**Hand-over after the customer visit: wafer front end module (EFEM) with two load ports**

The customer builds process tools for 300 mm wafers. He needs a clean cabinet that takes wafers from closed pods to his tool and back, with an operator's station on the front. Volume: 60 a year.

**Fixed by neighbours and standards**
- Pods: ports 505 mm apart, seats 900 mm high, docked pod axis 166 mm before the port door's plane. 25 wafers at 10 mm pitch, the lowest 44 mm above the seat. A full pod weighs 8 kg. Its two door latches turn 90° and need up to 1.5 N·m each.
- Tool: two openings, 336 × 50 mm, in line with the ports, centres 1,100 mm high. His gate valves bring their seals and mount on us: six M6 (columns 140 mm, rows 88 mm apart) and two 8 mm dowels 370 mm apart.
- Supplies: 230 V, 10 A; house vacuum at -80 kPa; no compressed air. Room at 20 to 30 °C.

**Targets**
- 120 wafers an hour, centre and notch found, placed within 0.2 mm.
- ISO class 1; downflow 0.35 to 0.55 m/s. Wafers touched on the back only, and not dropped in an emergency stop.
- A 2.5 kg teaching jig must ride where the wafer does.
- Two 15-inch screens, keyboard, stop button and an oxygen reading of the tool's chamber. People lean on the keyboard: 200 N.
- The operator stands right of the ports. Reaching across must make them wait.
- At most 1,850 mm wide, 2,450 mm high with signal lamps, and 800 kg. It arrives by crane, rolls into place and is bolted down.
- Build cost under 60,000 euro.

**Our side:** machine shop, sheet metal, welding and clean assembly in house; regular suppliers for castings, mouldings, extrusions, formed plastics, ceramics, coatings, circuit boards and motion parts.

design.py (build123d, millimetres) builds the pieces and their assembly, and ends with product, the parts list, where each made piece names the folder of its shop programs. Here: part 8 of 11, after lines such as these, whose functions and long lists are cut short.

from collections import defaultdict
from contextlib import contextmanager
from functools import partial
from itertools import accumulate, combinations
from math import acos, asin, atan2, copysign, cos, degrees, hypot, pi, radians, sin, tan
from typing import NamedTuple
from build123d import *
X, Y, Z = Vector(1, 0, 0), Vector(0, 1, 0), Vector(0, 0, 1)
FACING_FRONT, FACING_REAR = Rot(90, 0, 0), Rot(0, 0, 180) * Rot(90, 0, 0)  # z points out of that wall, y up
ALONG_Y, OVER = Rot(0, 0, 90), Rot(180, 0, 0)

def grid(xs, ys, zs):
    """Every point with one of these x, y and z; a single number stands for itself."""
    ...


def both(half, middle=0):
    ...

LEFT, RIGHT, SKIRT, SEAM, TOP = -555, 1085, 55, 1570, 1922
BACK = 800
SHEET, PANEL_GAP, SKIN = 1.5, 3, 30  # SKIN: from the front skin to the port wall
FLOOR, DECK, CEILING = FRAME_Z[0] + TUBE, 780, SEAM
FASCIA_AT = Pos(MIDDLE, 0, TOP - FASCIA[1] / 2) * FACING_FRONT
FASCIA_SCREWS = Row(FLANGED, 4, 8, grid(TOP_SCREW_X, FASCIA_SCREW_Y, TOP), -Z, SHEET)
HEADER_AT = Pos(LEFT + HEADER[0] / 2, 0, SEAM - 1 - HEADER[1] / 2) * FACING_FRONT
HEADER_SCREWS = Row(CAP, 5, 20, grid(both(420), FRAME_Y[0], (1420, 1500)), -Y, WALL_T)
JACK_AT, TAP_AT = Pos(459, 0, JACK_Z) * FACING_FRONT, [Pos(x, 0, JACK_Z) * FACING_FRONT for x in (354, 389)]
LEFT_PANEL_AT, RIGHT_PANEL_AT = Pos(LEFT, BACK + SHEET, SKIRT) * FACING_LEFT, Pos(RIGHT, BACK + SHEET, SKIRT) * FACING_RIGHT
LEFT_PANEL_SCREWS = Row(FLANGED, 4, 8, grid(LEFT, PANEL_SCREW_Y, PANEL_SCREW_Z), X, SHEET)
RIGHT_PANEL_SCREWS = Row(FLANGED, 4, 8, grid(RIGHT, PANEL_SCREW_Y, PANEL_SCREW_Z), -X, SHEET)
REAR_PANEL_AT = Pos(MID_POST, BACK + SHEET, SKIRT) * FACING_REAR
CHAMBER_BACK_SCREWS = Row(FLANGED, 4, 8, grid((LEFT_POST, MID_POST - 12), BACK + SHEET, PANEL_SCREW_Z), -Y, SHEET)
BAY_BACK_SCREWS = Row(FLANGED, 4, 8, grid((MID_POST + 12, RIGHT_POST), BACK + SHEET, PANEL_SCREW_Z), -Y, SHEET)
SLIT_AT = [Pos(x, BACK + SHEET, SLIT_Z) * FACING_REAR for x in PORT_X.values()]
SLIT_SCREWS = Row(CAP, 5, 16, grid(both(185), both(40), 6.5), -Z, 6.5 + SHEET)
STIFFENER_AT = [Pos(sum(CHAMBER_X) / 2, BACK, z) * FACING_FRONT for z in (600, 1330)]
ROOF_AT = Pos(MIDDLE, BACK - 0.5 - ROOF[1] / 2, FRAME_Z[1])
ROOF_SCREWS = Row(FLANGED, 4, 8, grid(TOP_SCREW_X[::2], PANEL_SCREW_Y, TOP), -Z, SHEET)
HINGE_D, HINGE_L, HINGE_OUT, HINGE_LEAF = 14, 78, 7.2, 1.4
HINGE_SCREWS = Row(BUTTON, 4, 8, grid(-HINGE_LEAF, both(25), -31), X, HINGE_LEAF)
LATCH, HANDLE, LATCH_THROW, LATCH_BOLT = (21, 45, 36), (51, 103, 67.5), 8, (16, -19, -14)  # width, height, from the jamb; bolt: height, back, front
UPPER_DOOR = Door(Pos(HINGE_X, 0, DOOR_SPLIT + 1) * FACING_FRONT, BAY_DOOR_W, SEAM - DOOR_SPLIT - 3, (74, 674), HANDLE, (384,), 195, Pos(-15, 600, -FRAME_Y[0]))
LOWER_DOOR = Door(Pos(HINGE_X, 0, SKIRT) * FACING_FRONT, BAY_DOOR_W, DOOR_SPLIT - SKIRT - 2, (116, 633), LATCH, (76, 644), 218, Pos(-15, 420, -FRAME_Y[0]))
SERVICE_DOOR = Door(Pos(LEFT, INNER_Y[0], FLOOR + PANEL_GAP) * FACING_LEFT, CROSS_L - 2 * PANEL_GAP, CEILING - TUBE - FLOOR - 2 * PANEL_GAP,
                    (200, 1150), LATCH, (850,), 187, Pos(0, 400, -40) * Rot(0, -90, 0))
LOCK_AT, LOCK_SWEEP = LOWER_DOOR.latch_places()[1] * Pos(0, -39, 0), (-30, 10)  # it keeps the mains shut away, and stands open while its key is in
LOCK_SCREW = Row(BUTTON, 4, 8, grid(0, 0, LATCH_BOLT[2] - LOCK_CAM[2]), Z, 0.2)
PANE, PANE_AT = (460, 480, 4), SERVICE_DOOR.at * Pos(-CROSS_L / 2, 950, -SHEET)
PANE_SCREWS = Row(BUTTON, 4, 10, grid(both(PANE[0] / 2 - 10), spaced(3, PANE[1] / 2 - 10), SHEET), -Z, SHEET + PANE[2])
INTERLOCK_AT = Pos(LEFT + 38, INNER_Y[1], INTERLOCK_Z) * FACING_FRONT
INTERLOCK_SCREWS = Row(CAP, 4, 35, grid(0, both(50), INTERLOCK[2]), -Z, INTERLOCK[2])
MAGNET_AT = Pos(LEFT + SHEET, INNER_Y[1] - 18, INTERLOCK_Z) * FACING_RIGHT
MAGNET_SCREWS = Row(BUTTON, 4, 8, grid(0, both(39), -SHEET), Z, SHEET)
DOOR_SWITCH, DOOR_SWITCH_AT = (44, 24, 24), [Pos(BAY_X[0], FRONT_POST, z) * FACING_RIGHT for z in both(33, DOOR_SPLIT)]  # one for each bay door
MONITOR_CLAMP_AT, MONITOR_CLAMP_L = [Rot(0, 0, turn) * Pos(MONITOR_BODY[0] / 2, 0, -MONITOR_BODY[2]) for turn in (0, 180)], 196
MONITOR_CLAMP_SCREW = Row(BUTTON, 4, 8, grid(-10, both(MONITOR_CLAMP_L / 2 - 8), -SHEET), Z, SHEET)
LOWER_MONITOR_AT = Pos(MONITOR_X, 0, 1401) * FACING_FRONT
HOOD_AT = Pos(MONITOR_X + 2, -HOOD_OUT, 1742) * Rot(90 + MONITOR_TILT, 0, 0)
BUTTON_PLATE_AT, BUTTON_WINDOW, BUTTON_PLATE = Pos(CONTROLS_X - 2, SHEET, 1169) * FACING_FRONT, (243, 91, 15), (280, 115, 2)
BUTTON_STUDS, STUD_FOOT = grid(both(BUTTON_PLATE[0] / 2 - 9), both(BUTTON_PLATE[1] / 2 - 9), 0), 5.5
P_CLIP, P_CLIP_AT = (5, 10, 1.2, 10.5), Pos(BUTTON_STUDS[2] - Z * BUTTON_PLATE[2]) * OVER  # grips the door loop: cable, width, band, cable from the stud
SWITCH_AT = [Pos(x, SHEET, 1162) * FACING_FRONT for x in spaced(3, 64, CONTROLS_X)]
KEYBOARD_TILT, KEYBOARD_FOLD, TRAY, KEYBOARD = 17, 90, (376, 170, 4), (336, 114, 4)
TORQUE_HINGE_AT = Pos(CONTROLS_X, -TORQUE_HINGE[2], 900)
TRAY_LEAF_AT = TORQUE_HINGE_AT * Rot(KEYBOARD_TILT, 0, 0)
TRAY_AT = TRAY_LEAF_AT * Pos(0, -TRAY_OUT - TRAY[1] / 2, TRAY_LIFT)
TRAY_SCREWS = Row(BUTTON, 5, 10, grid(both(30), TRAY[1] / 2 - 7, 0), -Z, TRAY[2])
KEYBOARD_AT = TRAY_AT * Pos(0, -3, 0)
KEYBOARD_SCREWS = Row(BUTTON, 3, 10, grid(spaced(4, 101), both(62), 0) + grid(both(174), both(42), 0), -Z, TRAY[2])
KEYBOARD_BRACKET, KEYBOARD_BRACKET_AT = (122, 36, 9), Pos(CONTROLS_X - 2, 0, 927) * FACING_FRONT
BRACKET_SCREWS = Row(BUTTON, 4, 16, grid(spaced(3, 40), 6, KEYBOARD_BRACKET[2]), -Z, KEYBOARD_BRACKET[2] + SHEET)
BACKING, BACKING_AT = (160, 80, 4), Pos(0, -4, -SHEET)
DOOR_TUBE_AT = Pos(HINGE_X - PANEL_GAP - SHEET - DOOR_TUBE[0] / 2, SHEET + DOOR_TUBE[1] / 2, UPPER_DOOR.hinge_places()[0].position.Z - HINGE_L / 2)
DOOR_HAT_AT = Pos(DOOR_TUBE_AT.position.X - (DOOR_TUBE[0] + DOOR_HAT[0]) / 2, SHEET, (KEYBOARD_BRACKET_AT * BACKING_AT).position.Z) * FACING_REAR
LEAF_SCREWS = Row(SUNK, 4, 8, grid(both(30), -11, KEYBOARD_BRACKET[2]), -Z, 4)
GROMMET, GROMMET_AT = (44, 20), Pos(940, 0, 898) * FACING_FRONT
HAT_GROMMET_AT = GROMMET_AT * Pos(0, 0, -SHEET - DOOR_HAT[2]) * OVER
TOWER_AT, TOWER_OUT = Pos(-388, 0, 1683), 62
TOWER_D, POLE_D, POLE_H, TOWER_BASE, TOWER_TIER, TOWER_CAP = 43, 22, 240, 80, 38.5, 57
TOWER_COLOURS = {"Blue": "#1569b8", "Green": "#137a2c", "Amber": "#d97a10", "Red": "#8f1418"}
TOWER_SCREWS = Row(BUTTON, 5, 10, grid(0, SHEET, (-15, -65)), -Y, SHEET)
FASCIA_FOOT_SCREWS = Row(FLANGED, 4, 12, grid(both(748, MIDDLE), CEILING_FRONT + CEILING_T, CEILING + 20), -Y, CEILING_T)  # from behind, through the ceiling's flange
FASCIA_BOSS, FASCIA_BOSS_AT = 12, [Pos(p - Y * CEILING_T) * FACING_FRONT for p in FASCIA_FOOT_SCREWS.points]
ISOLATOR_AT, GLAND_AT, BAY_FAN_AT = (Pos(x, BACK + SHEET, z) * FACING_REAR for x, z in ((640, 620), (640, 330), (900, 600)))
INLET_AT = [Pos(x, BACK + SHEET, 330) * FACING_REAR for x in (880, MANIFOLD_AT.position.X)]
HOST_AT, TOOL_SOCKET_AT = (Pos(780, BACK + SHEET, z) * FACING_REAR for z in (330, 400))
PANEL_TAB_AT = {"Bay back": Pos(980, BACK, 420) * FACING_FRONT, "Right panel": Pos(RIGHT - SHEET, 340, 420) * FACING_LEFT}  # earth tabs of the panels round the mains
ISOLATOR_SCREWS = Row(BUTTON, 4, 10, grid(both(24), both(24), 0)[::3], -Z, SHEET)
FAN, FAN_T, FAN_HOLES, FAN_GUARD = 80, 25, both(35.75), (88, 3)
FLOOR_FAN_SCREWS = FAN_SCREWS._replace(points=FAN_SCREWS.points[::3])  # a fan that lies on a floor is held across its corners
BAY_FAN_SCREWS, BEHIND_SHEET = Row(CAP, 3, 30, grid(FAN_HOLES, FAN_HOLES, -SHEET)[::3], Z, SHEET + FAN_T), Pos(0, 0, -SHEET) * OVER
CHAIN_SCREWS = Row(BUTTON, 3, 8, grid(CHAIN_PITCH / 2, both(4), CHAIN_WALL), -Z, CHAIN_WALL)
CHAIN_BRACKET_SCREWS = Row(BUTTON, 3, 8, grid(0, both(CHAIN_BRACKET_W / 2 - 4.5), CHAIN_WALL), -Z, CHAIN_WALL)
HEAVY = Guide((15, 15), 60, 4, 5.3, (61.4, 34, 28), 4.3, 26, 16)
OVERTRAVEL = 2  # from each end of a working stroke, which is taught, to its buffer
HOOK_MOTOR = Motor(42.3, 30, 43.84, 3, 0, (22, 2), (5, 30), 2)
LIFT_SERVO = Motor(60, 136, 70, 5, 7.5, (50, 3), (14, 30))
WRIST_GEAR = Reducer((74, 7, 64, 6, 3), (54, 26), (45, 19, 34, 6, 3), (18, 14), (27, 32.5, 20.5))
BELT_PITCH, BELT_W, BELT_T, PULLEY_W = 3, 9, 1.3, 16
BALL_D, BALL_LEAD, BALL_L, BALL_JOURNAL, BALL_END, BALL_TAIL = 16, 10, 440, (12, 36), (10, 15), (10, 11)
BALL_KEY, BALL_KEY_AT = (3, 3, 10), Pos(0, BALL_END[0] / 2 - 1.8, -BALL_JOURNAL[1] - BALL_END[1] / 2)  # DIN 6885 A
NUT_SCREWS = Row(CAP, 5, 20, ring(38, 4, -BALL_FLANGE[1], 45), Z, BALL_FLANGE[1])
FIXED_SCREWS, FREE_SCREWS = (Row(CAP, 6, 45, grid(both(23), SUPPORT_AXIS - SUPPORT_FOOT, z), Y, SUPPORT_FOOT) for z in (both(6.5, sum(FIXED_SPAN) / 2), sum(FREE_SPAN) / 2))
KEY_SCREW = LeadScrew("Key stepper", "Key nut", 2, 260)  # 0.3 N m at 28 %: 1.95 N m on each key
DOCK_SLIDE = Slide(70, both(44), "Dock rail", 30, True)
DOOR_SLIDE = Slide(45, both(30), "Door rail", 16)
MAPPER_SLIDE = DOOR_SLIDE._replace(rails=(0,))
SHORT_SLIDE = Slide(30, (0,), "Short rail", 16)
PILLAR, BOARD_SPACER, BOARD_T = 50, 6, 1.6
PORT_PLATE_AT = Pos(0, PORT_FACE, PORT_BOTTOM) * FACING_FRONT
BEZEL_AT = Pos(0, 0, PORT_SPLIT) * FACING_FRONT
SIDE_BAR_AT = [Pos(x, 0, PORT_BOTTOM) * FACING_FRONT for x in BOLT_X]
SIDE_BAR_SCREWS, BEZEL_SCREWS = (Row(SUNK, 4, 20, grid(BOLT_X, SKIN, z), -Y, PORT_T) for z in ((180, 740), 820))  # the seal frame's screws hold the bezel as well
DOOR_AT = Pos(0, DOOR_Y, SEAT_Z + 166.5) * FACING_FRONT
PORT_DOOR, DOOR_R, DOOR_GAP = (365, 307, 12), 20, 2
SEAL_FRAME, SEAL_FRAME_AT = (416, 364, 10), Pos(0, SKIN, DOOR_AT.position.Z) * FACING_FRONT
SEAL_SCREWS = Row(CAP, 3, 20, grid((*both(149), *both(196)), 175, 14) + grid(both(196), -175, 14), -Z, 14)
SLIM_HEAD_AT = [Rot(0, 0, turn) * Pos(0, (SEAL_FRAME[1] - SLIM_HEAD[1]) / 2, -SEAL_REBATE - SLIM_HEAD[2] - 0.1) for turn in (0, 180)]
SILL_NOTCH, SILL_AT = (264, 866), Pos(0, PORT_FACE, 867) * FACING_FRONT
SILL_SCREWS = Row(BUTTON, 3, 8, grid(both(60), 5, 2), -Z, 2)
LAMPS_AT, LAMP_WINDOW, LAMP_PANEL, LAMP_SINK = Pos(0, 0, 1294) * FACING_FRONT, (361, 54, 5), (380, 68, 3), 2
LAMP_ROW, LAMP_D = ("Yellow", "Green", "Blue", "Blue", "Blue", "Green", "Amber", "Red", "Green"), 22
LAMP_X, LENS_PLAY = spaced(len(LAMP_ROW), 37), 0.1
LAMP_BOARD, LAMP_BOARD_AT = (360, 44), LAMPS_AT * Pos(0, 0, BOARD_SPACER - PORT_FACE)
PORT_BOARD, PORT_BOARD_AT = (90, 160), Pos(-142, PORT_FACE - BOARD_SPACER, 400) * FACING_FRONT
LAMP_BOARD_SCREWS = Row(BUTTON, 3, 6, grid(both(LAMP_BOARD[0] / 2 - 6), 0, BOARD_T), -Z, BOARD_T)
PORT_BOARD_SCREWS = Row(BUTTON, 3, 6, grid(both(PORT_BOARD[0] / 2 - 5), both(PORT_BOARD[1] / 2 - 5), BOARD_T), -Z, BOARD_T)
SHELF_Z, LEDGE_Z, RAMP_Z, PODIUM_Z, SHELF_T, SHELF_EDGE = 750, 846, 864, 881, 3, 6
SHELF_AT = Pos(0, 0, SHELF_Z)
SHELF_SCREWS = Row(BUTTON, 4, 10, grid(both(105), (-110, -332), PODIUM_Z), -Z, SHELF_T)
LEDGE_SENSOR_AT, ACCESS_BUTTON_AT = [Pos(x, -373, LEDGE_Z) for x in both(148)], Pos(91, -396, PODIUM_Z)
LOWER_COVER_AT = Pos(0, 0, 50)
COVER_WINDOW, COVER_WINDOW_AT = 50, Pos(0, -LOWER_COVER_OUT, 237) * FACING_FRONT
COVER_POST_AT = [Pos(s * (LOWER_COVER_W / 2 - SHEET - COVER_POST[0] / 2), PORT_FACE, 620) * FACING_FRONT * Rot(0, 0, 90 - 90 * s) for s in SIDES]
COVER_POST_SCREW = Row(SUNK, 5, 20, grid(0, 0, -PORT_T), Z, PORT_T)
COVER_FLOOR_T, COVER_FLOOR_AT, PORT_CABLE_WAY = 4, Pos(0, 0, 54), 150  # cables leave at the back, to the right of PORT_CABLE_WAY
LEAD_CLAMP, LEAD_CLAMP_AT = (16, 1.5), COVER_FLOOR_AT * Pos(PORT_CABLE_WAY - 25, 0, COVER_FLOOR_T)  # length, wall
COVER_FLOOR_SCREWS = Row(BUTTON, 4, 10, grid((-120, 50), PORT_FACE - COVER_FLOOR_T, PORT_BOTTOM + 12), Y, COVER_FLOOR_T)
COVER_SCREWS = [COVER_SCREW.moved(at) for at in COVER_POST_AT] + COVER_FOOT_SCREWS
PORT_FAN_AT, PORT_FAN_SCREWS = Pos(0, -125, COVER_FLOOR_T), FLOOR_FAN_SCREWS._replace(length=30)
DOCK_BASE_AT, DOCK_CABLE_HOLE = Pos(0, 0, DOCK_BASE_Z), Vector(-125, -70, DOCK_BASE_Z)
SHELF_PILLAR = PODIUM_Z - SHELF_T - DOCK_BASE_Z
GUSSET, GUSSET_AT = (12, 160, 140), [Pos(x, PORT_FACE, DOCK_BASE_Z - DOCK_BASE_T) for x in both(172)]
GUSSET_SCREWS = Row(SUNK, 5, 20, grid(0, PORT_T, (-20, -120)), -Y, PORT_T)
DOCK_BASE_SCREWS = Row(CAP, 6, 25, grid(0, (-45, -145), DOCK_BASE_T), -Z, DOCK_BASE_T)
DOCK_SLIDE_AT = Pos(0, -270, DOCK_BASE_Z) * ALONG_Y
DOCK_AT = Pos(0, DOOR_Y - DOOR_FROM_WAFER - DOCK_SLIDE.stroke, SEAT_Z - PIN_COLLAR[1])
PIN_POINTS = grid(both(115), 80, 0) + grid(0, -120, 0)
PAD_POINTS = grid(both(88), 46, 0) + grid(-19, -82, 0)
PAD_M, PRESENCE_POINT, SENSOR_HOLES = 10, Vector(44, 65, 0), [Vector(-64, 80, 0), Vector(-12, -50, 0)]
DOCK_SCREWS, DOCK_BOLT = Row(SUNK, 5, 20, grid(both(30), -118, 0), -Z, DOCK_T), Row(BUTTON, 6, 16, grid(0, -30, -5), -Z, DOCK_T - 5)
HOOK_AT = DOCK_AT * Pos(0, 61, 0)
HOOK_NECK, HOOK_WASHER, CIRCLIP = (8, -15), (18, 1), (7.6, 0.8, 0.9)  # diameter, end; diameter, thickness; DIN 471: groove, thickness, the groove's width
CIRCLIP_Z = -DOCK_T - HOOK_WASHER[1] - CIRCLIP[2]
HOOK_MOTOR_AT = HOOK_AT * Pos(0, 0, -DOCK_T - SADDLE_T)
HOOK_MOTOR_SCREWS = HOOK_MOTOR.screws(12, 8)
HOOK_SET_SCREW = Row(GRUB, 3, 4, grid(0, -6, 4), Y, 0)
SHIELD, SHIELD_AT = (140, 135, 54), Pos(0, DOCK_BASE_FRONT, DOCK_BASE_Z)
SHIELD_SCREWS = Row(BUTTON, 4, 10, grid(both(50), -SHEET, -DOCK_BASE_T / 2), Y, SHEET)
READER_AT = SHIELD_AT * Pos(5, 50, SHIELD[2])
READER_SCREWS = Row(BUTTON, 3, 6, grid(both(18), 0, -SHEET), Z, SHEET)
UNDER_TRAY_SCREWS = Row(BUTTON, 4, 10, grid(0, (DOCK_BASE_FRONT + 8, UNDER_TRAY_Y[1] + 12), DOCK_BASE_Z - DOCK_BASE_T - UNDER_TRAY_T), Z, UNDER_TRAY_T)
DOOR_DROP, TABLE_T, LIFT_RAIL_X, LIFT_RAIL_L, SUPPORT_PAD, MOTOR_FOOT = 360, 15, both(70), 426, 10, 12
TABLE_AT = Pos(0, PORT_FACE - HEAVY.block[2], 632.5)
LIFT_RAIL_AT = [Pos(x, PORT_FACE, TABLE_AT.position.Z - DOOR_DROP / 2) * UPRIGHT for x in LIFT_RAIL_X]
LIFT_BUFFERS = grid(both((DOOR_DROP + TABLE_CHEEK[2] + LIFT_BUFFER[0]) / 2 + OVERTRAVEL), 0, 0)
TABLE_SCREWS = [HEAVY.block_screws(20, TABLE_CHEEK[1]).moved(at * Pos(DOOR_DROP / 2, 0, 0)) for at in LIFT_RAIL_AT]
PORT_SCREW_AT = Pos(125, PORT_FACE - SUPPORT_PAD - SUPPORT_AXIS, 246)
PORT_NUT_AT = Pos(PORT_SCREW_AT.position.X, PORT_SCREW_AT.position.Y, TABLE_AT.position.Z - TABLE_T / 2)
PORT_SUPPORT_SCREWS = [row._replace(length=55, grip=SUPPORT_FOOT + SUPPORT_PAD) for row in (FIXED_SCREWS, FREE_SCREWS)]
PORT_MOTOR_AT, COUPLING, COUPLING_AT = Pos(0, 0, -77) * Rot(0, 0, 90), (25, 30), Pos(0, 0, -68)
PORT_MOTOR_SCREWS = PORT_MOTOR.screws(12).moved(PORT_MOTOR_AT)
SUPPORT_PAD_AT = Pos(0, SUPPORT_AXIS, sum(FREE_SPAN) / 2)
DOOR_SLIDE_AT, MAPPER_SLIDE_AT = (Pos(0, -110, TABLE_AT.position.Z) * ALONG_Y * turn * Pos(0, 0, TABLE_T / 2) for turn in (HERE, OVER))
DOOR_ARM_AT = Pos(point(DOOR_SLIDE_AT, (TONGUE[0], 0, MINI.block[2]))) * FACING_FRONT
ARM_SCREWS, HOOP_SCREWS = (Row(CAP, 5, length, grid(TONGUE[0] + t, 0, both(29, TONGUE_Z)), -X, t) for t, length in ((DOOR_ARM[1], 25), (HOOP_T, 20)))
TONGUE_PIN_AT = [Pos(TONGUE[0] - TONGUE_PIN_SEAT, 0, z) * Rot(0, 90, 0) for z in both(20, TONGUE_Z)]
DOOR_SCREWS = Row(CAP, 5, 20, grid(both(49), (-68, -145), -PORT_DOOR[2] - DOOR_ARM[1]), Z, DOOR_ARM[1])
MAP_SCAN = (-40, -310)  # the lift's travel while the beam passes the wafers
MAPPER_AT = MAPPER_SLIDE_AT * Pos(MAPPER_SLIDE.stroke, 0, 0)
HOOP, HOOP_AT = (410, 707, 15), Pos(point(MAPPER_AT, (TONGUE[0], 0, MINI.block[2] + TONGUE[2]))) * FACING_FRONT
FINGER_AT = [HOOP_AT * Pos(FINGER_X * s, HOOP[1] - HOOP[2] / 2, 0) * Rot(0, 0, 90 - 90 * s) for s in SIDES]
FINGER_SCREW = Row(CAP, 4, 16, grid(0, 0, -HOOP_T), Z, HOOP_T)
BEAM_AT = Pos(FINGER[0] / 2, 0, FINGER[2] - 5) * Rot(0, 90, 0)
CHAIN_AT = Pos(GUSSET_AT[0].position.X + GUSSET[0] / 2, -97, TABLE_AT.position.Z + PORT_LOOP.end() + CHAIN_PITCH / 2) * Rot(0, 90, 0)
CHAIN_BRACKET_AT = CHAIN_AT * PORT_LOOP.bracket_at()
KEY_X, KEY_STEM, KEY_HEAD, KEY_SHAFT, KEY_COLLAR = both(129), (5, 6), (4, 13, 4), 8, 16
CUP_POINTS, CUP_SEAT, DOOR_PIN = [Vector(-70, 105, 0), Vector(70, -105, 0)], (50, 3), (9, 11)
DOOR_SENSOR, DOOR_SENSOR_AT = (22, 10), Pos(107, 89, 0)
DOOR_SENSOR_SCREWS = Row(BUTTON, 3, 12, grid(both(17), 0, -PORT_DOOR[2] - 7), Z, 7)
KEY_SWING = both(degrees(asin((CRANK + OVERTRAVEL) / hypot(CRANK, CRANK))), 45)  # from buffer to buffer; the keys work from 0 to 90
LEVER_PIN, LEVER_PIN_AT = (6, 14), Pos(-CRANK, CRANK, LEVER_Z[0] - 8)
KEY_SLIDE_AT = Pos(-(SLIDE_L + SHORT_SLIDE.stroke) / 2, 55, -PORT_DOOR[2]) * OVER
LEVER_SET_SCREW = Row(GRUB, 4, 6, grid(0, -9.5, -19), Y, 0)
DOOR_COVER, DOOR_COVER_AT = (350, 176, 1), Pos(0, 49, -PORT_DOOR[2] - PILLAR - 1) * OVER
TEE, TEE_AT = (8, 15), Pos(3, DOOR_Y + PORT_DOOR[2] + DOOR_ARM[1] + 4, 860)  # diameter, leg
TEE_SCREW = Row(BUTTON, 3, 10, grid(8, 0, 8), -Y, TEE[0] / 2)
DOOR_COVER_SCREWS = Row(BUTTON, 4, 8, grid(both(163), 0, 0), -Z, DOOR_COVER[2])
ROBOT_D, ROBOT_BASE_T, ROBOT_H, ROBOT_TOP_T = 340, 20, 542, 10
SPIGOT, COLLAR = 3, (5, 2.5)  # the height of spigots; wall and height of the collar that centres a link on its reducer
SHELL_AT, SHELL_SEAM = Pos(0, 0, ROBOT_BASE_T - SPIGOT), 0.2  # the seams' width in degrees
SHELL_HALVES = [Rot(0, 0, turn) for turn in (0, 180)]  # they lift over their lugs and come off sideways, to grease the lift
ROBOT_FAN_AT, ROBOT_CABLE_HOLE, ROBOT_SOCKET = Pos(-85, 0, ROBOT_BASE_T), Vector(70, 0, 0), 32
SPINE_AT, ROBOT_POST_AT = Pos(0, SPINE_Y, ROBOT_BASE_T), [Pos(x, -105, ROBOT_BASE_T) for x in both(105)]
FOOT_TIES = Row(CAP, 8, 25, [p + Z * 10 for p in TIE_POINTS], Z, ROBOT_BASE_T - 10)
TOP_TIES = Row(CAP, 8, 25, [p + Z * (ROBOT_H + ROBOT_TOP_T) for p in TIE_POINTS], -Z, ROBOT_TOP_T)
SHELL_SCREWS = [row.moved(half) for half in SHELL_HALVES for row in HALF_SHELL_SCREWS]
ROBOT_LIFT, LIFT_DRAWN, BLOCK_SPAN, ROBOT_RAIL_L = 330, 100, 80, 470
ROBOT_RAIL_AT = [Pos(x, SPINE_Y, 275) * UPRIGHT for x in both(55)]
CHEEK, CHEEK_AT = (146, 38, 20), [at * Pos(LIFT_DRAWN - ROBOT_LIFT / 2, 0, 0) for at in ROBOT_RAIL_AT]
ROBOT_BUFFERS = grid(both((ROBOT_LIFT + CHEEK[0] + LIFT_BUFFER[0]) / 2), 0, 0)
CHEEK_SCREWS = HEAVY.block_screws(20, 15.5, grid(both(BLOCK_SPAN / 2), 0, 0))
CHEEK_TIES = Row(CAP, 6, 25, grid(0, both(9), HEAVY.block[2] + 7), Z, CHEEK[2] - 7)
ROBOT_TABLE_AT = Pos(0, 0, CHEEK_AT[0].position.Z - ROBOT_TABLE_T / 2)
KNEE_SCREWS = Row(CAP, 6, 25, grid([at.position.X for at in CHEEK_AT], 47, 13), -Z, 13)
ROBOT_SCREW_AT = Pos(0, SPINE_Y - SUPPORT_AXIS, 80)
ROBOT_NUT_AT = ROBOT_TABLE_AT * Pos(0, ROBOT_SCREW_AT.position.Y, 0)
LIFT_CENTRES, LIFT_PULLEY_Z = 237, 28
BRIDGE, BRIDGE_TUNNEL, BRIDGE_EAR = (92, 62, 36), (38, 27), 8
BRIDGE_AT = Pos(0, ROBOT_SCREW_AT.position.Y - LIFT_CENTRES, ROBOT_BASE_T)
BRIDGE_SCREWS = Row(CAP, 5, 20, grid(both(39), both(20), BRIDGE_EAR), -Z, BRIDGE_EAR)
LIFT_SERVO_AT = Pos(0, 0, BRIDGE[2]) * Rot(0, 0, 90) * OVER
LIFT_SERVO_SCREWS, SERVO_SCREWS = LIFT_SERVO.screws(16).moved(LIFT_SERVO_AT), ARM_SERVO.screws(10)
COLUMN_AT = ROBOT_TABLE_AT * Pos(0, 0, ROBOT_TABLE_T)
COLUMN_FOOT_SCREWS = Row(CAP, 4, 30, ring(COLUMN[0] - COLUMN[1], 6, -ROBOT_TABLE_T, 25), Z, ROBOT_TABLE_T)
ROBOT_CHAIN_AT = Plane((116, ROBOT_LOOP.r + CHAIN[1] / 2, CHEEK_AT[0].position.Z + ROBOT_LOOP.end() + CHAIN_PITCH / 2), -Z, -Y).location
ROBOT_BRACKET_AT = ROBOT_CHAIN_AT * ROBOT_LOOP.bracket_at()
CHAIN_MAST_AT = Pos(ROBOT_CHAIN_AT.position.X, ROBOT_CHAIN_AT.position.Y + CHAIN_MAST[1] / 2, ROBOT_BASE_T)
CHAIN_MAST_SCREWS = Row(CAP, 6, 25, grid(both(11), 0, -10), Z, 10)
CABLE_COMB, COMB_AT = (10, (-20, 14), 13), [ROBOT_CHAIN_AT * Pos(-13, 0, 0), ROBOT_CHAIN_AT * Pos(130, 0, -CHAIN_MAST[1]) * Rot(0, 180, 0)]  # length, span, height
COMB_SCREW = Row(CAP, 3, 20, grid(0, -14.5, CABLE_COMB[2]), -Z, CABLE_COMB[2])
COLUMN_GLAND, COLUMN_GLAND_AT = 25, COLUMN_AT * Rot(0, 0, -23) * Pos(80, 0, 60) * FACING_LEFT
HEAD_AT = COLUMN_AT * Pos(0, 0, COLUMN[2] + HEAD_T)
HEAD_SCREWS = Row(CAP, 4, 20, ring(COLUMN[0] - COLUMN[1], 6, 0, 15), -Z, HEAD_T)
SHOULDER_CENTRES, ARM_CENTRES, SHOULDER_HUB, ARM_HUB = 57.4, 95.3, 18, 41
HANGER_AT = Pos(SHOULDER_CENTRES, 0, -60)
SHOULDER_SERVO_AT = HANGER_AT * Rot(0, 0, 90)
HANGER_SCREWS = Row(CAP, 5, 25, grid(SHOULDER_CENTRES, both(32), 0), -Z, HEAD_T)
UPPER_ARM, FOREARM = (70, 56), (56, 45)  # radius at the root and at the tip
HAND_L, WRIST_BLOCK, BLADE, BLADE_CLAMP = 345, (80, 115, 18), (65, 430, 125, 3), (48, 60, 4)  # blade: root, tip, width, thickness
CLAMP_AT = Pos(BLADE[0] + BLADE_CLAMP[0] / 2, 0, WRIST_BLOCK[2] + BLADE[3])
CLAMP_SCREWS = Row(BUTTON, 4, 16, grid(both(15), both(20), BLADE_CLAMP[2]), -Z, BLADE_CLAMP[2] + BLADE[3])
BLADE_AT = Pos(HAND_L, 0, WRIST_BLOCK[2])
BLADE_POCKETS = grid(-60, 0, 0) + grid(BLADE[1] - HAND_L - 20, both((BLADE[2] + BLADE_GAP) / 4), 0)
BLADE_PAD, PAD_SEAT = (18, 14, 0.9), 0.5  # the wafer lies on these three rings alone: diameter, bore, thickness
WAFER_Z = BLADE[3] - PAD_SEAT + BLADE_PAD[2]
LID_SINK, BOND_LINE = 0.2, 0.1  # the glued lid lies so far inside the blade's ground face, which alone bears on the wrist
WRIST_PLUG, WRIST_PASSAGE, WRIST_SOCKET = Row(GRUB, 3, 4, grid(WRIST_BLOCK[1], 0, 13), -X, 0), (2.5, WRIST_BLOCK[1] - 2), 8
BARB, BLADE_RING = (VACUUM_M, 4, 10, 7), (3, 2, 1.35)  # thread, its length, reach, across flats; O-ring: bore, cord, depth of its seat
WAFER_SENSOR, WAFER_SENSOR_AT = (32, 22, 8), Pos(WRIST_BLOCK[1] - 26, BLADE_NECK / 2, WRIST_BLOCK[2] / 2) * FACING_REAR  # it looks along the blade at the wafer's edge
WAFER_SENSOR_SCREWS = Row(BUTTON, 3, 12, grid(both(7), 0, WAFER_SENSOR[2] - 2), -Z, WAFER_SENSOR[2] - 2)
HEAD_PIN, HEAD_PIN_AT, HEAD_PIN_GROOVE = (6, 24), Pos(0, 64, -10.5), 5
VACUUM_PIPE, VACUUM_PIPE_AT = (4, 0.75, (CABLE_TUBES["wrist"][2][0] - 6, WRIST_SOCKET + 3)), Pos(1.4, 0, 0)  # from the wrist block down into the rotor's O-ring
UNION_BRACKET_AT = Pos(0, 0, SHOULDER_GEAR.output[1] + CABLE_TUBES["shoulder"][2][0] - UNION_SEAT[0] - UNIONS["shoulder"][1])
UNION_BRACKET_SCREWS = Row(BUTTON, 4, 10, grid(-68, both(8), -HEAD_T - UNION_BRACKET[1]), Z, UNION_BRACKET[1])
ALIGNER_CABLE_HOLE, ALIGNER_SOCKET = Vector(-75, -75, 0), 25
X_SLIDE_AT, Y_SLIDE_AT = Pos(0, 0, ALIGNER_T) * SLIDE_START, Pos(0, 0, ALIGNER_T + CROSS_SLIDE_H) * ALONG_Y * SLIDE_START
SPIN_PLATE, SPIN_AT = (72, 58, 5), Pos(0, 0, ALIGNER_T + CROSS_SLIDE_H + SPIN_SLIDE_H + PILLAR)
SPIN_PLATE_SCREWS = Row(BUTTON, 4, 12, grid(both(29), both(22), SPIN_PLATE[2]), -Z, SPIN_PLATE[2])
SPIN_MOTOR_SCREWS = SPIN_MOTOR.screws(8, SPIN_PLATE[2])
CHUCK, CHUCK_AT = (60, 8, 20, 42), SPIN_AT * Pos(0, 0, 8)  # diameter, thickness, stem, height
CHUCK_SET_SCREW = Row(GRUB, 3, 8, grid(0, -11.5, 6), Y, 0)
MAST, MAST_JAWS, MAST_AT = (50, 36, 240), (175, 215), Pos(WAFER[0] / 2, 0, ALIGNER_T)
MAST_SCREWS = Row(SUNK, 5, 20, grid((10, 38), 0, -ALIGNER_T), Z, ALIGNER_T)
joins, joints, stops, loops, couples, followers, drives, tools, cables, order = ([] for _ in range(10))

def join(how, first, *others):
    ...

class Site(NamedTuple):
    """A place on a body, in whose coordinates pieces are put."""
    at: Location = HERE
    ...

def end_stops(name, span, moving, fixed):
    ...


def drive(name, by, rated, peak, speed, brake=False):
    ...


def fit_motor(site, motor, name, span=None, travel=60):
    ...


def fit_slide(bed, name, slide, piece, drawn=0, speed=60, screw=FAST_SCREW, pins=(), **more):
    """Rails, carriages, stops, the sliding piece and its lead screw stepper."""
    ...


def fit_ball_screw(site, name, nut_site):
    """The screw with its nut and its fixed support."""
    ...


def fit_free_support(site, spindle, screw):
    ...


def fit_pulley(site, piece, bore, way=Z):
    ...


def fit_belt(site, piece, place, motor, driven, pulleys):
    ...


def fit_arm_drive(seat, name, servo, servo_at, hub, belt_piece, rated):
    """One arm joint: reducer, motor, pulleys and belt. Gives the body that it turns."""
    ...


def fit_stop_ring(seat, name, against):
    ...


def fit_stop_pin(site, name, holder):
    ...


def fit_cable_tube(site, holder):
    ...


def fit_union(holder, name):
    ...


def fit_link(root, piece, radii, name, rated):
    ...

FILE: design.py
def fit_robot(base):
    span = (-LIFT_DRAWN, ROBOT_LIFT - LIFT_DRAWN)
    lift, screw_site, bridge = base.joint("robot lift", "slide", Z, span), base.on(ROBOT_SCREW_AT), base.on(BRIDGE_AT)
    base.put("Robot spine", SPINE_AT)
    base.put_all("Robot rail", ROBOT_RAIL_AT, -Y)
    base.screw(*(HEAVY.rail_screws(ROBOT_RAIL_L).moved(at) for at in ROBOT_RAIL_AT))
    for x in both(BLOCK_SPAN / 2):
        lift.put_all("Lift carriage", [at * Pos(x, 0, 0) * turn for at, turn in zip(CHEEK_AT, SHELL_HALVES)], Z, 450)  # nipples outward
    end_stops(lift.body, span, ["Robot cheek-1"] * 2, base.on(ROBOT_RAIL_AT[0]).put_all("Lift stop", ROBOT_BUFFERS))
    with lift.group("robot table", -Y):
        lift.put("Robot table", ROBOT_TABLE_AT)
        lift.put_all("Robot cheek", CHEEK_AT, Y)
        lift.screw(*(CHEEK_TIES.moved(at) for at in CHEEK_AT))
        lift.on(ROBOT_TABLE_AT).screw(KNEE_SCREWS)
        lift.on(ROBOT_BRACKET_AT).put("Chain bracket", way=-X)
        lift.on(ROBOT_BRACKET_AT).screw(CHAIN_BRACKET_SCREWS)
    lift.screw(*(CHEEK_SCREWS.moved(at) for at in CHEEK_AT))
    with base.group("robot ball screw", -Z, 560):
        spindle, screw = fit_ball_screw(screw_site, lift.body, lift.on(ROBOT_NUT_AT))
        spindle.put("Pulley key", BALL_KEY_AT, Y, 30)
        driven = fit_pulley(spindle.on(Pos(0, 0, LIFT_PULLEY_Z - ROBOT_SCREW_AT.position.Z)), "Lift screw pulley", BALL_END[0], -Z)
    fit_free_support(screw_site, spindle, screw)
    screw_site.screw(FIXED_SCREWS, FREE_SCREWS)
    lift.on(ROBOT_NUT_AT).screw(NUT_SCREWS)
    with lift.group("robot column", path=[[0, 0, 2 * SPIGOT], [0, -200, 0]]):
        lift.put("Robot column", COLUMN_AT)
        lift.on(COLUMN_GLAND_AT).put("Column gland", travel=30)
    lift.on(COLUMN_AT).screw(COLUMN_FOOT_SCREWS)
    with base.group("robot base", -Z, 220):
        base.put("Robot base")
        base.put("Robot socket", Pos(ROBOT_CABLE_HOLE))
        base.put("Robot plug", Pos(ROBOT_CABLE_HOLE), -Z)
        base.on(ROBOT_FAN_AT).unit("Fan frame", "Fan rotor")
        base.on(ROBOT_FAN_AT).screw(FLOOR_FAN_SCREWS)
        with bridge.group("lift servo"):
            rotor, motor = fit_motor(bridge.on(LIFT_SERVO_AT), "Lift servo", "robot lift motor")
            driver = fit_pulley(rotor.on(Pos(0, 0, ROBOT_BASE_T + BRIDGE[2] - LIFT_PULLEY_Z - PULLEY_W)), "Lift motor pulley", LIFT_SERVO.shaft[0])
            bridge.put("Motor bridge", way=-Z)
            bridge.screw(LIFT_SERVO_SCREWS)
        bridge.screw(BRIDGE_SCREWS)
    fit_belt(base, "Lift belt", Pos(0, BRIDGE_AT.position.Y, LIFT_PULLEY_Z) * ALONG_Y, rotor, spindle, [driver, driven])
    drive(lift.body, motor, 700, 2100, 450, brake=True)  # 1.27 N m on a lead of 10, at 88 %
    with base.group("robot chain", Z, 350):
        base.put("Chain mast", CHAIN_MAST_AT)
        base.on(ROBOT_CHAIN_AT).put("Robot chain")
        base.on(ROBOT_CHAIN_AT).screw(CHAIN_SCREWS)
        for comb in map(base.on, COMB_AT):
            comb.put("Cable comb")
            comb.screw(COMB_SCREW)
    base.on(CHAIN_MAST_AT).screw(CHAIN_MAST_SCREWS)
    base.put_all("Robot post", ROBOT_POST_AT)
    base.screw(FOOT_TIES)
    base.put("Robot top", Pos(0, 0, ROBOT_H), Z, 150)
    base.screw(TOP_TIES)
    for half in map(base.on, SHELL_HALVES):
        half.put("Robot shell", SHELL_AT, path=[half.way(Z * 2 * SPIGOT), half.way(X * ROBOT_D)])
    base.screw(*SHELL_SCREWS)
    head = lift.on(HEAD_AT)
    with head.group("column head", Z, 180):
        join("press", head.put("Column head"), pin := head.put("Head pin", HEAD_PIN_AT))
        head.put("Motor hanger", HANGER_AT, -Z)
        head.screw(HANGER_SCREWS)
        upper_arm = fit_arm_drive(head, "shoulder", "Shoulder servo", SHOULDER_SERVO_AT, SHOULDER_HUB, "Shoulder belt", 22)
        with head.group("shoulder union", -Z):
            head.put("Union bracket", UNION_BRACKET_AT)
            fit_union(head, "shoulder")
        head.screw(UNION_BRACKET_SCREWS)
    head.screw(HEAD_SCREWS)
    fit_stop_ring(head, "shoulder", pin)
    forearm = fit_link(upper_arm, "Upper arm", UPPER_ARM, "elbow", 11)
    hand = fit_link(forearm, "Forearm", FOREARM, "wrist", 5.4)
    with hand.group("wrist block", travel=130):
        fit_stop_pin(hand, "wrist", wrist := hand.put("Wrist block"))
        hand.on(WAFER_SENSOR_AT).put("Wafer sensor")
        hand.on(WAFER_SENSOR_AT).screw(WAFER_SENSOR_SCREWS)
        join("glue", wrist, hand.put("Vacuum pipe", VACUUM_PIPE_AT, -Z))
        fit_cable_tube(hand, wrist)
        join("glue", wrist, *hand.screw(WRIST_PLUG))  # thread sealant
    hand.screw(WRIST_GEAR.output_screws())
    hand.put("Blade ring", Pos(CLAMP_AT.position.X, 0, WRIST_BLOCK[2] + (LID_SINK - BLADE_RING[2]) / 2))
    with hand.group("blade"):
        join("glue", blade := hand.put("Blade", BLADE_AT), hand.put("Blade lid", BLADE_AT * Pos(0, 0, LID_SINK), -Z))
        join("glue", blade, *hand.on(BLADE_AT).put_all("Blade pad", [p + Z * (BLADE[3] - PAD_SEAT) for p in BLADE_POCKETS]))
    hand.put("Blade clamp", CLAMP_AT)
    hand.on(CLAMP_AT).screw(CLAMP_SCREWS)
    tools.append({"on": blade, "at": hand.on(BLADE_AT).spot(Z * WAFER_Z), "payload_kg": 2.75})
    return hand


def fit_aligner(base):
    base.put("Aligner base")
    base.put("Aligner socket", Pos(ALIGNER_CABLE_HOLE))
    cross = fit_slide(base.on(X_SLIDE_AT), "aligner x", SHORT_SLIDE, "Cross slide", SHORT_SLIDE.stroke / 2, 30).like(base)
    spin = fit_slide(cross.on(Y_SLIDE_AT), "aligner y", SHORT_SLIDE, "Spin slide", SHORT_SLIDE.stroke / 2, 30).like(base).on(SPIN_AT)
    spin.put_all("Pillar", [p - Z * (SPIN_PLATE[2] + PILLAR) for p in SPIN_PLATE_SCREWS.points])
    with spin.group("aligner spindle"):
        spin.put("Spin plate")
        rotor, motor = fit_motor(spin, "Spin motor", "aligner spin")
        spin.screw(SPIN_MOTOR_SCREWS)
    spin.screw(SPIN_PLATE_SCREWS)
    chuck = rotor.like(base).on(CHUCK_AT)
    tools.append({"on": chuck.put("Aligner chuck"), "at": chuck.spot(Z * CHUCK[3]), "payload_kg": 0.13})
    chuck.screw(CHUCK_SET_SCREW)
    drive(rotor.body, motor, 0.3, 0.42, 360)
    mast = base.on(MAST_AT)
    body = mast.put("Sensor mast")
    mast.screw(MAST_SCREWS)
    join("glue", body, mast.put("Line sensor", Pos(0, 0, MAST_JAWS[0]), Z, 20))
    mast.put("Edge lamp", Pos(0, 0, MAST[2]))


def fit_port_door(door, tag):
    plate = door.put("Port door")
    join("press", plate, *door.put_all("Key bush", grid(KEY_X, 0, 0), -Z))
    door.put_all("Suction cup", CUP_POINTS)
    door.put_all("Registration pin", CUP_POINTS)
    door.put_all("Small barb", [p - Z * PORT_DOOR[2] for p in CUP_POINTS], -Z)
    door.put("Door sensor", DOOR_SENSOR_AT, -Z)
    door.on(DOOR_SENSOR_AT).screw(DOOR_SENSOR_SCREWS)
    for side, x in zip(("left", "right"), KEY_X):
        key = door.on(Pos(x, 0, 0)).joint(f"{side} key {tag}", "hinge", -Z, KEY_SWING)
        key.put("Latch key")
        with key.group(f"{side} lever {tag}", -Z):
            join("press", key.put("Key lever"), key.put("Lever pin", LEVER_PIN_AT, -Z))
        key.screw(LEVER_SET_SCREW)
        loops.append({"between": [f"keys {tag}", key.body], "type": "slot", "at": key.on(LEVER_PIN_AT).spot(Z * 4), "axis": key.way(Z), "along": key.way(Y)})
    fit_slide(door.on(KEY_SLIDE_AT), f"keys {tag}", SHORT_SLIDE, "Key rod", speed=15, screw=KEY_SCREW)
    cover = door.on(DOOR_COVER_AT)
    cover.put_all("Pillar", [p - Z * (DOOR_COVER[2] + PILLAR) for p in DOOR_COVER_SCREWS.points])
    cover.put("Door cover")
    cover.screw(DOOR_COVER_SCREWS)


def fit_door_lift(port, tag):
    span, back = (-DOOR_DROP - OVERTRAVEL, OVERTRAVEL), {f"door {tag}": DOOR_SLIDE.stroke}
    lift, screw_site = port.on(TABLE_AT).joint(f"lift {tag}", "slide", Z, span, after=back).like(port), port.on(PORT_SCREW_AT)
    port.put_all("Lift rail", LIFT_RAIL_AT, -Y)
    port.screw(*(HEAVY.rail_screws(LIFT_RAIL_L).moved(at) for at in LIFT_RAIL_AT))
    lift.put_all("Lift carriage", [at * Pos(DOOR_DROP / 2, 0, 0) for at in LIFT_RAIL_AT], Z, 70)
    buffers = port.on(LIFT_RAIL_AT[0]).put_all("Lift stop", LIFT_BUFFERS)
    with lift.group(f"lift table {tag}", -Y, 150):
        end_stops(lift.body, span, [lift.put("Lift table", TABLE_AT)] * 2, buffers)
        door = fit_slide(lift.on(DOOR_SLIDE_AT), f"door {tag}", DOOR_SLIDE, "Tongue slide", pins=TONGUE_PIN_AT).like(port)
        mapper = fit_slide(lift.on(MAPPER_SLIDE_AT), f"mapper {tag}", MAPPER_SLIDE, "Mapper slide", MAPPER_SLIDE.stroke, pins=TONGUE_PIN_AT, after=back | {lift.body: MAP_SCAN[0]}).like(port)
    lift.screw(*TABLE_SCREWS)
    screw_site.put("Support pad", SUPPORT_PAD_AT, -Y)
    with port.group(f"lift screw {tag}", -Z, 100):
        spindle, screw = fit_ball_screw(screw_site, lift.body, lift.on(PORT_NUT_AT))
        coupling = spindle.put("Coupling", COUPLING_AT, -Z)
    lift.on(PORT_NUT_AT).screw(NUT_SCREWS)
    with port.group(f"lift motor {tag}", -Z, 150):
        screw_site.put("Lift motor bracket")
        motor = port.step([screw_site.copy("Port motor case", PORT_MOTOR_AT), spindle.copy("Port motor shaft", PORT_MOTOR_AT)], -Z)
        screw_site.screw(PORT_MOTOR_SCREWS)
    join("clamp", coupling, screw, motor[1])
    fit_free_support(screw_site, spindle, screw)
    screw_site.screw(*PORT_SUPPORT_SCREWS)
    drive(lift.body, motor, 400, 670, 150, brake=True)  # 0.7 N m on a lead of 10, at 90 %
    with mapper.group(f"hoop {tag}", Y):
        mapper.put("Mapper hoop", HOOP_AT)
        for at in FINGER_AT:
            finger = mapper.on(at)
            finger.put("Mapper finger")
            finger.screw(FINGER_SCREW)
            finger.put("Beam head", BEAM_AT, X, 20)
    mapper.on(MAPPER_AT).screw(HOOP_SCREWS)
    with door.group(f"port door {tag}", Y):
        fit_port_door(door.on(DOOR_AT), tag)
        door.put("Door arm", DOOR_ARM_AT, Y)
        door.on(DOOR_AT).screw(DOOR_SCREWS)
    door.on(DOOR_SLIDE_AT).screw(ARM_SCREWS)
    door.put("Hose tee", TEE_AT, Y)
    door.on(TEE_AT).screw(TEE_SCREW)


def fit_dock(port, tag):
    with port.group(f"drag chain {tag}", -Y, 200):
        port.put("Dock gusset", GUSSET_AT[0])
        port.put("Drag chain", CHAIN_AT, X)
        port.on(CHAIN_AT).screw(CHAIN_SCREWS)
    port.put("Dock gusset", GUSSET_AT[1], -Y)
    port.screw(*(GUSSET_SCREWS.moved(at) for at in GUSSET_AT))
    chain_end = Site(port.at * CHAIN_BRACKET_AT, f"lift {tag}")
    chain_end.put("Chain bracket", way=-X)
    chain_end.screw(CHAIN_BRACKET_SCREWS)
    with port.group(f"dock base {tag}", -Y, 200):
        port.put("Dock base", DOCK_BASE_AT)
        dock = fit_slide(port.on(DOCK_SLIDE_AT), f"dock {tag}", DOCK_SLIDE, "Dock saddle").like(port)
        hook, motor = fit_motor(dock.on(HOOK_MOTOR_AT), "Hook motor", f"hook {tag}", (0, 90), HOOK_MOTOR.shaft[1] + 1)
        dock.on(HOOK_MOTOR_AT).screw(HOOK_MOTOR_SCREWS)
        with port.group(f"shield {tag}", -Y, 160):
            port.put("Dock shield", SHIELD_AT)
            port.put("Tag reader", READER_AT)
            port.on(READER_AT).screw(READER_SCREWS)
        port.on(SHIELD_AT).screw(SHIELD_SCREWS)
        port.put_all("Shelf pillar", [p - Z * (SHELF_T + SHELF_PILLAR) for p in SHELF_SCREWS.points])
    port.screw(*(DOCK_BASE_SCREWS.moved(at) for at in GUSSET_AT))
    cover = port.put("Shelf cover", SHELF_AT, Z, 180)
    port.screw(SHELF_SCREWS)
    join("snap", cover, *port.put_all("Ledge sensor", LEDGE_SENSOR_AT), port.put("Access button", ACCESS_BUTTON_AT))
    seat = dock.on(DOCK_AT)
    hook = hook.like(port).on(HOOK_AT)
    with seat.group(f"dock plate {tag}"):
        tools.append({"on": seat.put("Dock plate"), "at": seat.spot(), "payload_kg": 9})
        hook.put("Pod hook")
        hook.put("Hook washer", Pos(0, 0, CIRCLIP_Z + CIRCLIP[1]), -Z)
        hook.put("Hook circlip", Pos(0, 0, CIRCLIP_Z), -Z)
    seat.screw(DOCK_SCREWS, DOCK_BOLT)
    for piece, points in (("Kinematic pin", PIN_POINTS), ("Seating pad", PAD_POINTS), ("Presence sensor", [PRESENCE_POINT])):
        seat.put_all(piece, points)
    hook.screw(HOOK_SET_SCREW)  # set with the hook drawn up against its washer
    drive(hook.body, motor, 0.1, 0.13, 180)

def fit_port(port, tag):
    port.put("Port plate", PORT_PLATE_AT)
    for piece, at, row in (("Lamp board", LAMP_BOARD_AT, LAMP_BOARD_SCREWS), ("Port board", PORT_BOARD_AT, PORT_BOARD_SCREWS)):
        card = port.on(at)
        card.put_all("Board spacer", [p - Z * (BOARD_T + BOARD_SPACER) for p in row.points])
        card.put(piece)
        card.screw(row)
    with port.group(f"bezel {tag}", -Y):
        lamps = port.on(LAMPS_AT * Pos(0, 0, -LAMP_SINK))
        join("glue", port.put("Port bezel", BEZEL_AT), panel := lamps.put("Lamp panel", way=-Z))
        join("glue", panel, *lamps.unit(*((f"{colour} lens", Pos(x, 0, 0)) for colour, x in zip(LAMP_ROW, LAMP_X)), way=-Z))
    port.put_all("Port side bar", SIDE_BAR_AT, -Y)
    port.screw(BEZEL_SCREWS, SIDE_BAR_SCREWS)
    with port.group(f"seal frame {tag}", Y):
        join("glue", port.put("Seal frame", SEAL_FRAME_AT), *port.on(SEAL_FRAME_AT).put_all("Slim beam head", SLIM_HEAD_AT))
    port.on(SEAL_FRAME_AT).screw(SEAL_SCREWS)
    port.put("Port sill", SILL_AT, -Y)
    port.on(SILL_AT).screw(SILL_SCREWS)
    fit_door_lift(port, tag)
    fit_dock(port, tag)
    port.put("Under tray", SHELF_AT, -Z, 55)
    port.screw(UNDER_TRAY_SCREWS, travel=50)
    port.put_all("Cover post", COVER_POST_AT, -Y)
    port.screw(*(COVER_POST_SCREW.moved(at) for at in COVER_POST_AT))
    with port.group(f"cover floor {tag}", -Z, 120):
        join("glue", port.put("Cover floor", COVER_FLOOR_AT), port.put("Twin cable clamp", LEAD_CLAMP_AT))
        fan = port.on(COVER_FLOOR_AT * PORT_FAN_AT)
        fan.unit("Fan frame", "Fan rotor")
        fan.screw(PORT_FAN_SCREWS)
    port.screw(COVER_FLOOR_SCREWS)
    with port.group(f"lower cover {tag}", -Y, 480):
        join("glue", port.put("Lower cover", LOWER_COVER_AT), port.put("Cover window", COVER_WINDOW_AT * Pos(0, 0, -SHEET), Y))
    port.screw(*COVER_SCREWS)


@contextmanager
def hung(cabinet, door, piece, **screws_come):
    """Builds a door aside with what is put inside, hangs it, and fits its latches."""
    name, kind = piece.lower(), "Handle" if door.latch == HANDLE else "Latch"
    latches = {f"{name} latch {k}": at for k, at in enumerate(door.latch_places(), 1)}
    jamb = cabinet.on(door.at * Pos(0, door.hinges[0], HINGE_OUT))
    leaf = jamb.joint(name, "hinge", Y, (0, door.swing), after=dict.fromkeys(latches, LATCH_THROW), holds_by="hand").like(cabinet)
    with jamb.group(name):
        sheet = leaf.put(piece, door.at)
        join("weld", sheet, leaf.on(door.earth_tabs()[0]).put("Earth tab"))  # stud weld
        for at in door.hinge_places():
            halves = jamb.step([leaf.copy("Hinge door leaf", at), cabinet.copy("Hinge frame leaf", at)], X)
            join("weld", sheet, halves[0])  # spot welds
        yield leaf, sheet
    end_stops(name, [0], halves[:1], halves[1:])
    cabinet.screw(*(HINGE_SCREWS.moved(at) for at in door.hinge_places()), **screws_come)  # the door stands open for these
    for latch, at in latches.items():
        site = leaf.on(at)
        case = site.copy(f"{kind} case")
        slider = site.joint(latch, "slide", X, (0, LATCH_THROW), holds_by="hand").copy(f"{kind} slider")
        rise, aside = Y * ((FLOOR + DECK) / 2 - at.position.Z), X * DOOR_SWITCH[2] * (door.latch == HANDLE)
        first = 0.2 if door.latch == HANDLE else 0.25
        site.step([case, slider], path=[site.way(move) for move in (Z * -3.2, X * 23, Z * -10, first * rise, aside - Z * 15, (0.95 - first) * rise, 0.05 * rise - aside, Z * -80)])
        join("clamp", sheet, case)
        end_stops(latch, (0, LATCH_THROW), [slider] * 2, [case] * 2)


def fit_monitor(site):
    join("glue", *site.unit("Monitor case", "Monitor screen"))
    site.put_all("Monitor clamp", MONITOR_CLAMP_AT, -Z, 40)
    site.screw(*(MONITOR_CLAMP_SCREW.moved(at) for at in MONITOR_CLAMP_AT))


def fit_doors(cabinet):
    with hung(cabinet, LOWER_DOOR, "Lower door", path=[[-45, 0, 0], [0, 0, 700], [0, -200, 0]]) as (door, _):
        lock, parts = door.on(LOCK_AT), ["Lock plug-1", "Lock barrel-1"]
        key = lock.joint("lower door lock", "hinge", -Z, (0, 90), holds_by=parts)
        end_stops(key.body, (0, 90), [parts[0]] * 2, [parts[1]] * 2)
        lock.step([lock.copy("Lock barrel"), key.copy("Lock plug")])
        lock.put("Lock nut", Pos(0, 0, -SHEET), -Z)
        key.put("Lock cam", way=-Z)
        key.screw(LOCK_SCREW)
    with hung(cabinet, UPPER_DOOR, "Upper door") as (door, sheet):
        join("weld", sheet, door.on(KEYBOARD_BRACKET_AT).put("Bracket backing", BACKING_AT, -Z), stiffener := door.put("Door stiffener", DOOR_HAT_AT, Y))  # spot welds
        join("weld", door.put("Door tube", DOOR_TUBE_AT, Y), sheet, stiffener)  # TIG stitches
        plate = door.on(BUTTON_PLATE_AT)
        join("weld", sheet, *plate.put_all("Weld stud", [Pos(p) * OVER for p in BUTTON_STUDS], -Z))
        plate.put("Button plate", way=-Z)
        plate.put("Cable clamp", P_CLIP_AT, -Z)
        plate.put_all("Nut", [P_CLIP_AT * Pos(0, 0, 2 * P_CLIP[2]) if p == BUTTON_STUDS[2] else Pos(p - Z * BUTTON_PLATE[2]) * OVER for p in BUTTON_STUDS], -Z)
        for at, (*head, contacts) in zip(SWITCH_AT, (("Stop shroud", "Stop mushroom", "Stop contact block"), ("Switch bezel", "Reset cap", "Contact block"),
                                                     ("Selector bezel", "Selector knob", "Contact block"))):
            door.on(at).unit(*head)
            door.on(at).put(contacts, Pos(0, 0, -BUTTON_PLATE[2]), -Z)
        fit_monitor(door.on(LOWER_MONITOR_AT))
        join("snap", sheet, door.put("Cable grommet", GROMMET_AT, -Y))
        join("snap", stiffener, door.put("Cable grommet", HAT_GROMMET_AT, Y))
        bracket = door.on(KEYBOARD_BRACKET_AT)
        with bracket.group("keyboard"):
            halves = ["Torque hinge tray leaf-1", "Torque hinge door leaf-1"]
            tray = door.on(TORQUE_HINGE_AT).joint("keyboard", "hinge", -X, (0, KEYBOARD_FOLD), holds_by=halves).like(cabinet)
            end_stops(tray.body, (0, KEYBOARD_FOLD), [halves[0]] * 2, [halves[1]] * 2)
            tray.step([tray.copy("Torque hinge tray leaf", TRAY_LEAF_AT), door.copy("Torque hinge door leaf", TORQUE_HINGE_AT)])
            bracket.put("Keyboard bracket", way=Y)
            bracket.screw(LEAF_SCREWS)
            tray.on(TRAY_AT).put("Keyboard tray", way=-Y)
            tray.on(TRAY_AT).screw(TRAY_SCREWS)
            tray.on(KEYBOARD_AT).put("Keyboard", way=-Z)
            tray.on(KEYBOARD_AT).screw(KEYBOARD_SCREWS)
        bracket.screw(BRACKET_SCREWS)
    cabinet.put("Interlock switch", INTERLOCK_AT, -Y)
    cabinet.on(INTERLOCK_AT).screw(INTERLOCK_SCREWS)
    cabinet.put("Left panel", LEFT_PANEL_AT, -X)
    cabinet.screw(LEFT_PANEL_SCREWS)
    for piece, post in (("Door seal", "Left rear post-1"), ("Hinge seal", "Left front post-1")):
        join("glue", post, cabinet.put(piece, SERVICE_DOOR.at, -X))
    with hung(cabinet, SERVICE_DOOR, "Service door", path=[[0, 30, 0], [80, 0, 0], [0, BACK, 0]]) as (door, _):
        door.put("Service pane", PANE_AT, X)
        door.put("Pane frame", PANE_AT, X)
        door.on(PANE_AT).screw(PANE_SCREWS)
        door.put("Interlock magnet", MAGNET_AT, X)
        door.on(MAGNET_AT).screw(MAGNET_SCREWS)


def fit_through_panel(site, parts, nut):
    site.unit(*parts)
    site.put(nut, Pos(0, 0, -SHEET), -Z, 40)


def fit_skin(cabinet):
    with cabinet.group("header", -Y):
        header = cabinet.put("Header", HEADER_AT)
        join("weld", header, *cabinet.put_all("Header boss", [Pos(p.X, SKIN, p.Z) * FACING_FRONT for p in HEADER_SCREWS.points], Y))
        fit_through_panel(cabinet.on(JACK_AT), ("Earth jack", "Earth jack cap"), "Jack nut")
        for at in TAP_AT:
            fit_through_panel(cabinet.on(at), ["Pressure tap"], "Tap nut")
    cabinet.screw(HEADER_SCREWS)
    with cabinet.group("fascia", -Y):
        join("weld", cabinet.put("Fascia", FASCIA_AT), cabinet.put("Monitor hood", HOOD_AT, -Y))  # TIG, ground flush
        join("weld", "Fascia-1", *cabinet.put_all("Fascia boss", FASCIA_BOSS_AT, Y))
        fit_monitor(cabinet.on(HOOD_AT))
        lamps = [Pos(0, -TOWER_OUT, POLE_H + TOWER_BASE + k * TOWER_TIER) for k in range(len(TOWER_COLOURS) + 1)]
        cabinet.on(TOWER_AT).unit("Tower bracket", ("Tower pole", Pos(0, -TOWER_OUT, 0)), ("Tower base", Pos(0, -TOWER_OUT, POLE_H)),
                                  *zip([f"{colour} tier" for colour in TOWER_COLOURS] + ["Tower cap"], lamps), way=-Y)
        cabinet.on(TOWER_AT).screw(TOWER_SCREWS)
    cabinet.screw(FASCIA_SCREWS)
    cabinet.screw(FASCIA_FOOT_SCREWS, path=[[0, 70, 0], [0, 0, TOP - CEILING]])
    with cabinet.group("chamber back", Y):
        join("weld", cabinet.put("Chamber back", REAR_PANEL_AT), *cabinet.put_all("Back stiffener", STIFFENER_AT, -Y))  # spot welds
    with cabinet.group("bay back", Y):
        join("weld", cabinet.put("Bay back", REAR_PANEL_AT), cabinet.on(PANEL_TAB_AT["Bay back"]).put("Earth tab"))  # stud weld
        isolator = cabinet.on(ISOLATOR_AT)
        isolator.put("Isolator body", way=-Z)
        isolator.screw(ISOLATOR_SCREWS)
        isolator.put("Isolator handle")
        fit_through_panel(cabinet.on(GLAND_AT), ["Mains gland"], "Gland nut")
        fit_through_panel(cabinet.on(HOST_AT), ["Host socket"], "Jack nut")
        fit_through_panel(cabinet.on(TOOL_SOCKET_AT), ["Tool socket"], "Union nut")
        for at in INLET_AT:
            fit_through_panel(cabinet.on(at), ["Inlet union"], "Union nut")
        fan = cabinet.on(BAY_FAN_AT * BEHIND_SHEET)
        fan.unit("Fan frame", "Fan rotor")
        fan.put("Fan guard", Pos(0, 0, FAN_T))
        fan.screw(BAY_FAN_SCREWS)
    cabinet.screw(CHAMBER_BACK_SCREWS, BAY_BACK_SCREWS)
    cabinet.put_all("Slit frame", SLIT_AT, Y)
    cabinet.screw(*(SLIT_SCREWS.moved(at) for at in SLIT_AT))
    with cabinet.group("right panel", X):
        join("weld", cabinet.put("Right panel", RIGHT_PANEL_AT), cabinet.on(PANEL_TAB_AT["Right panel"]).put("Earth tab"))  # stud weld
    cabinet.put("Roof", ROOF_AT)
    cabinet.screw(RIGHT_PANEL_SCREWS, ROOF_SCREWS)
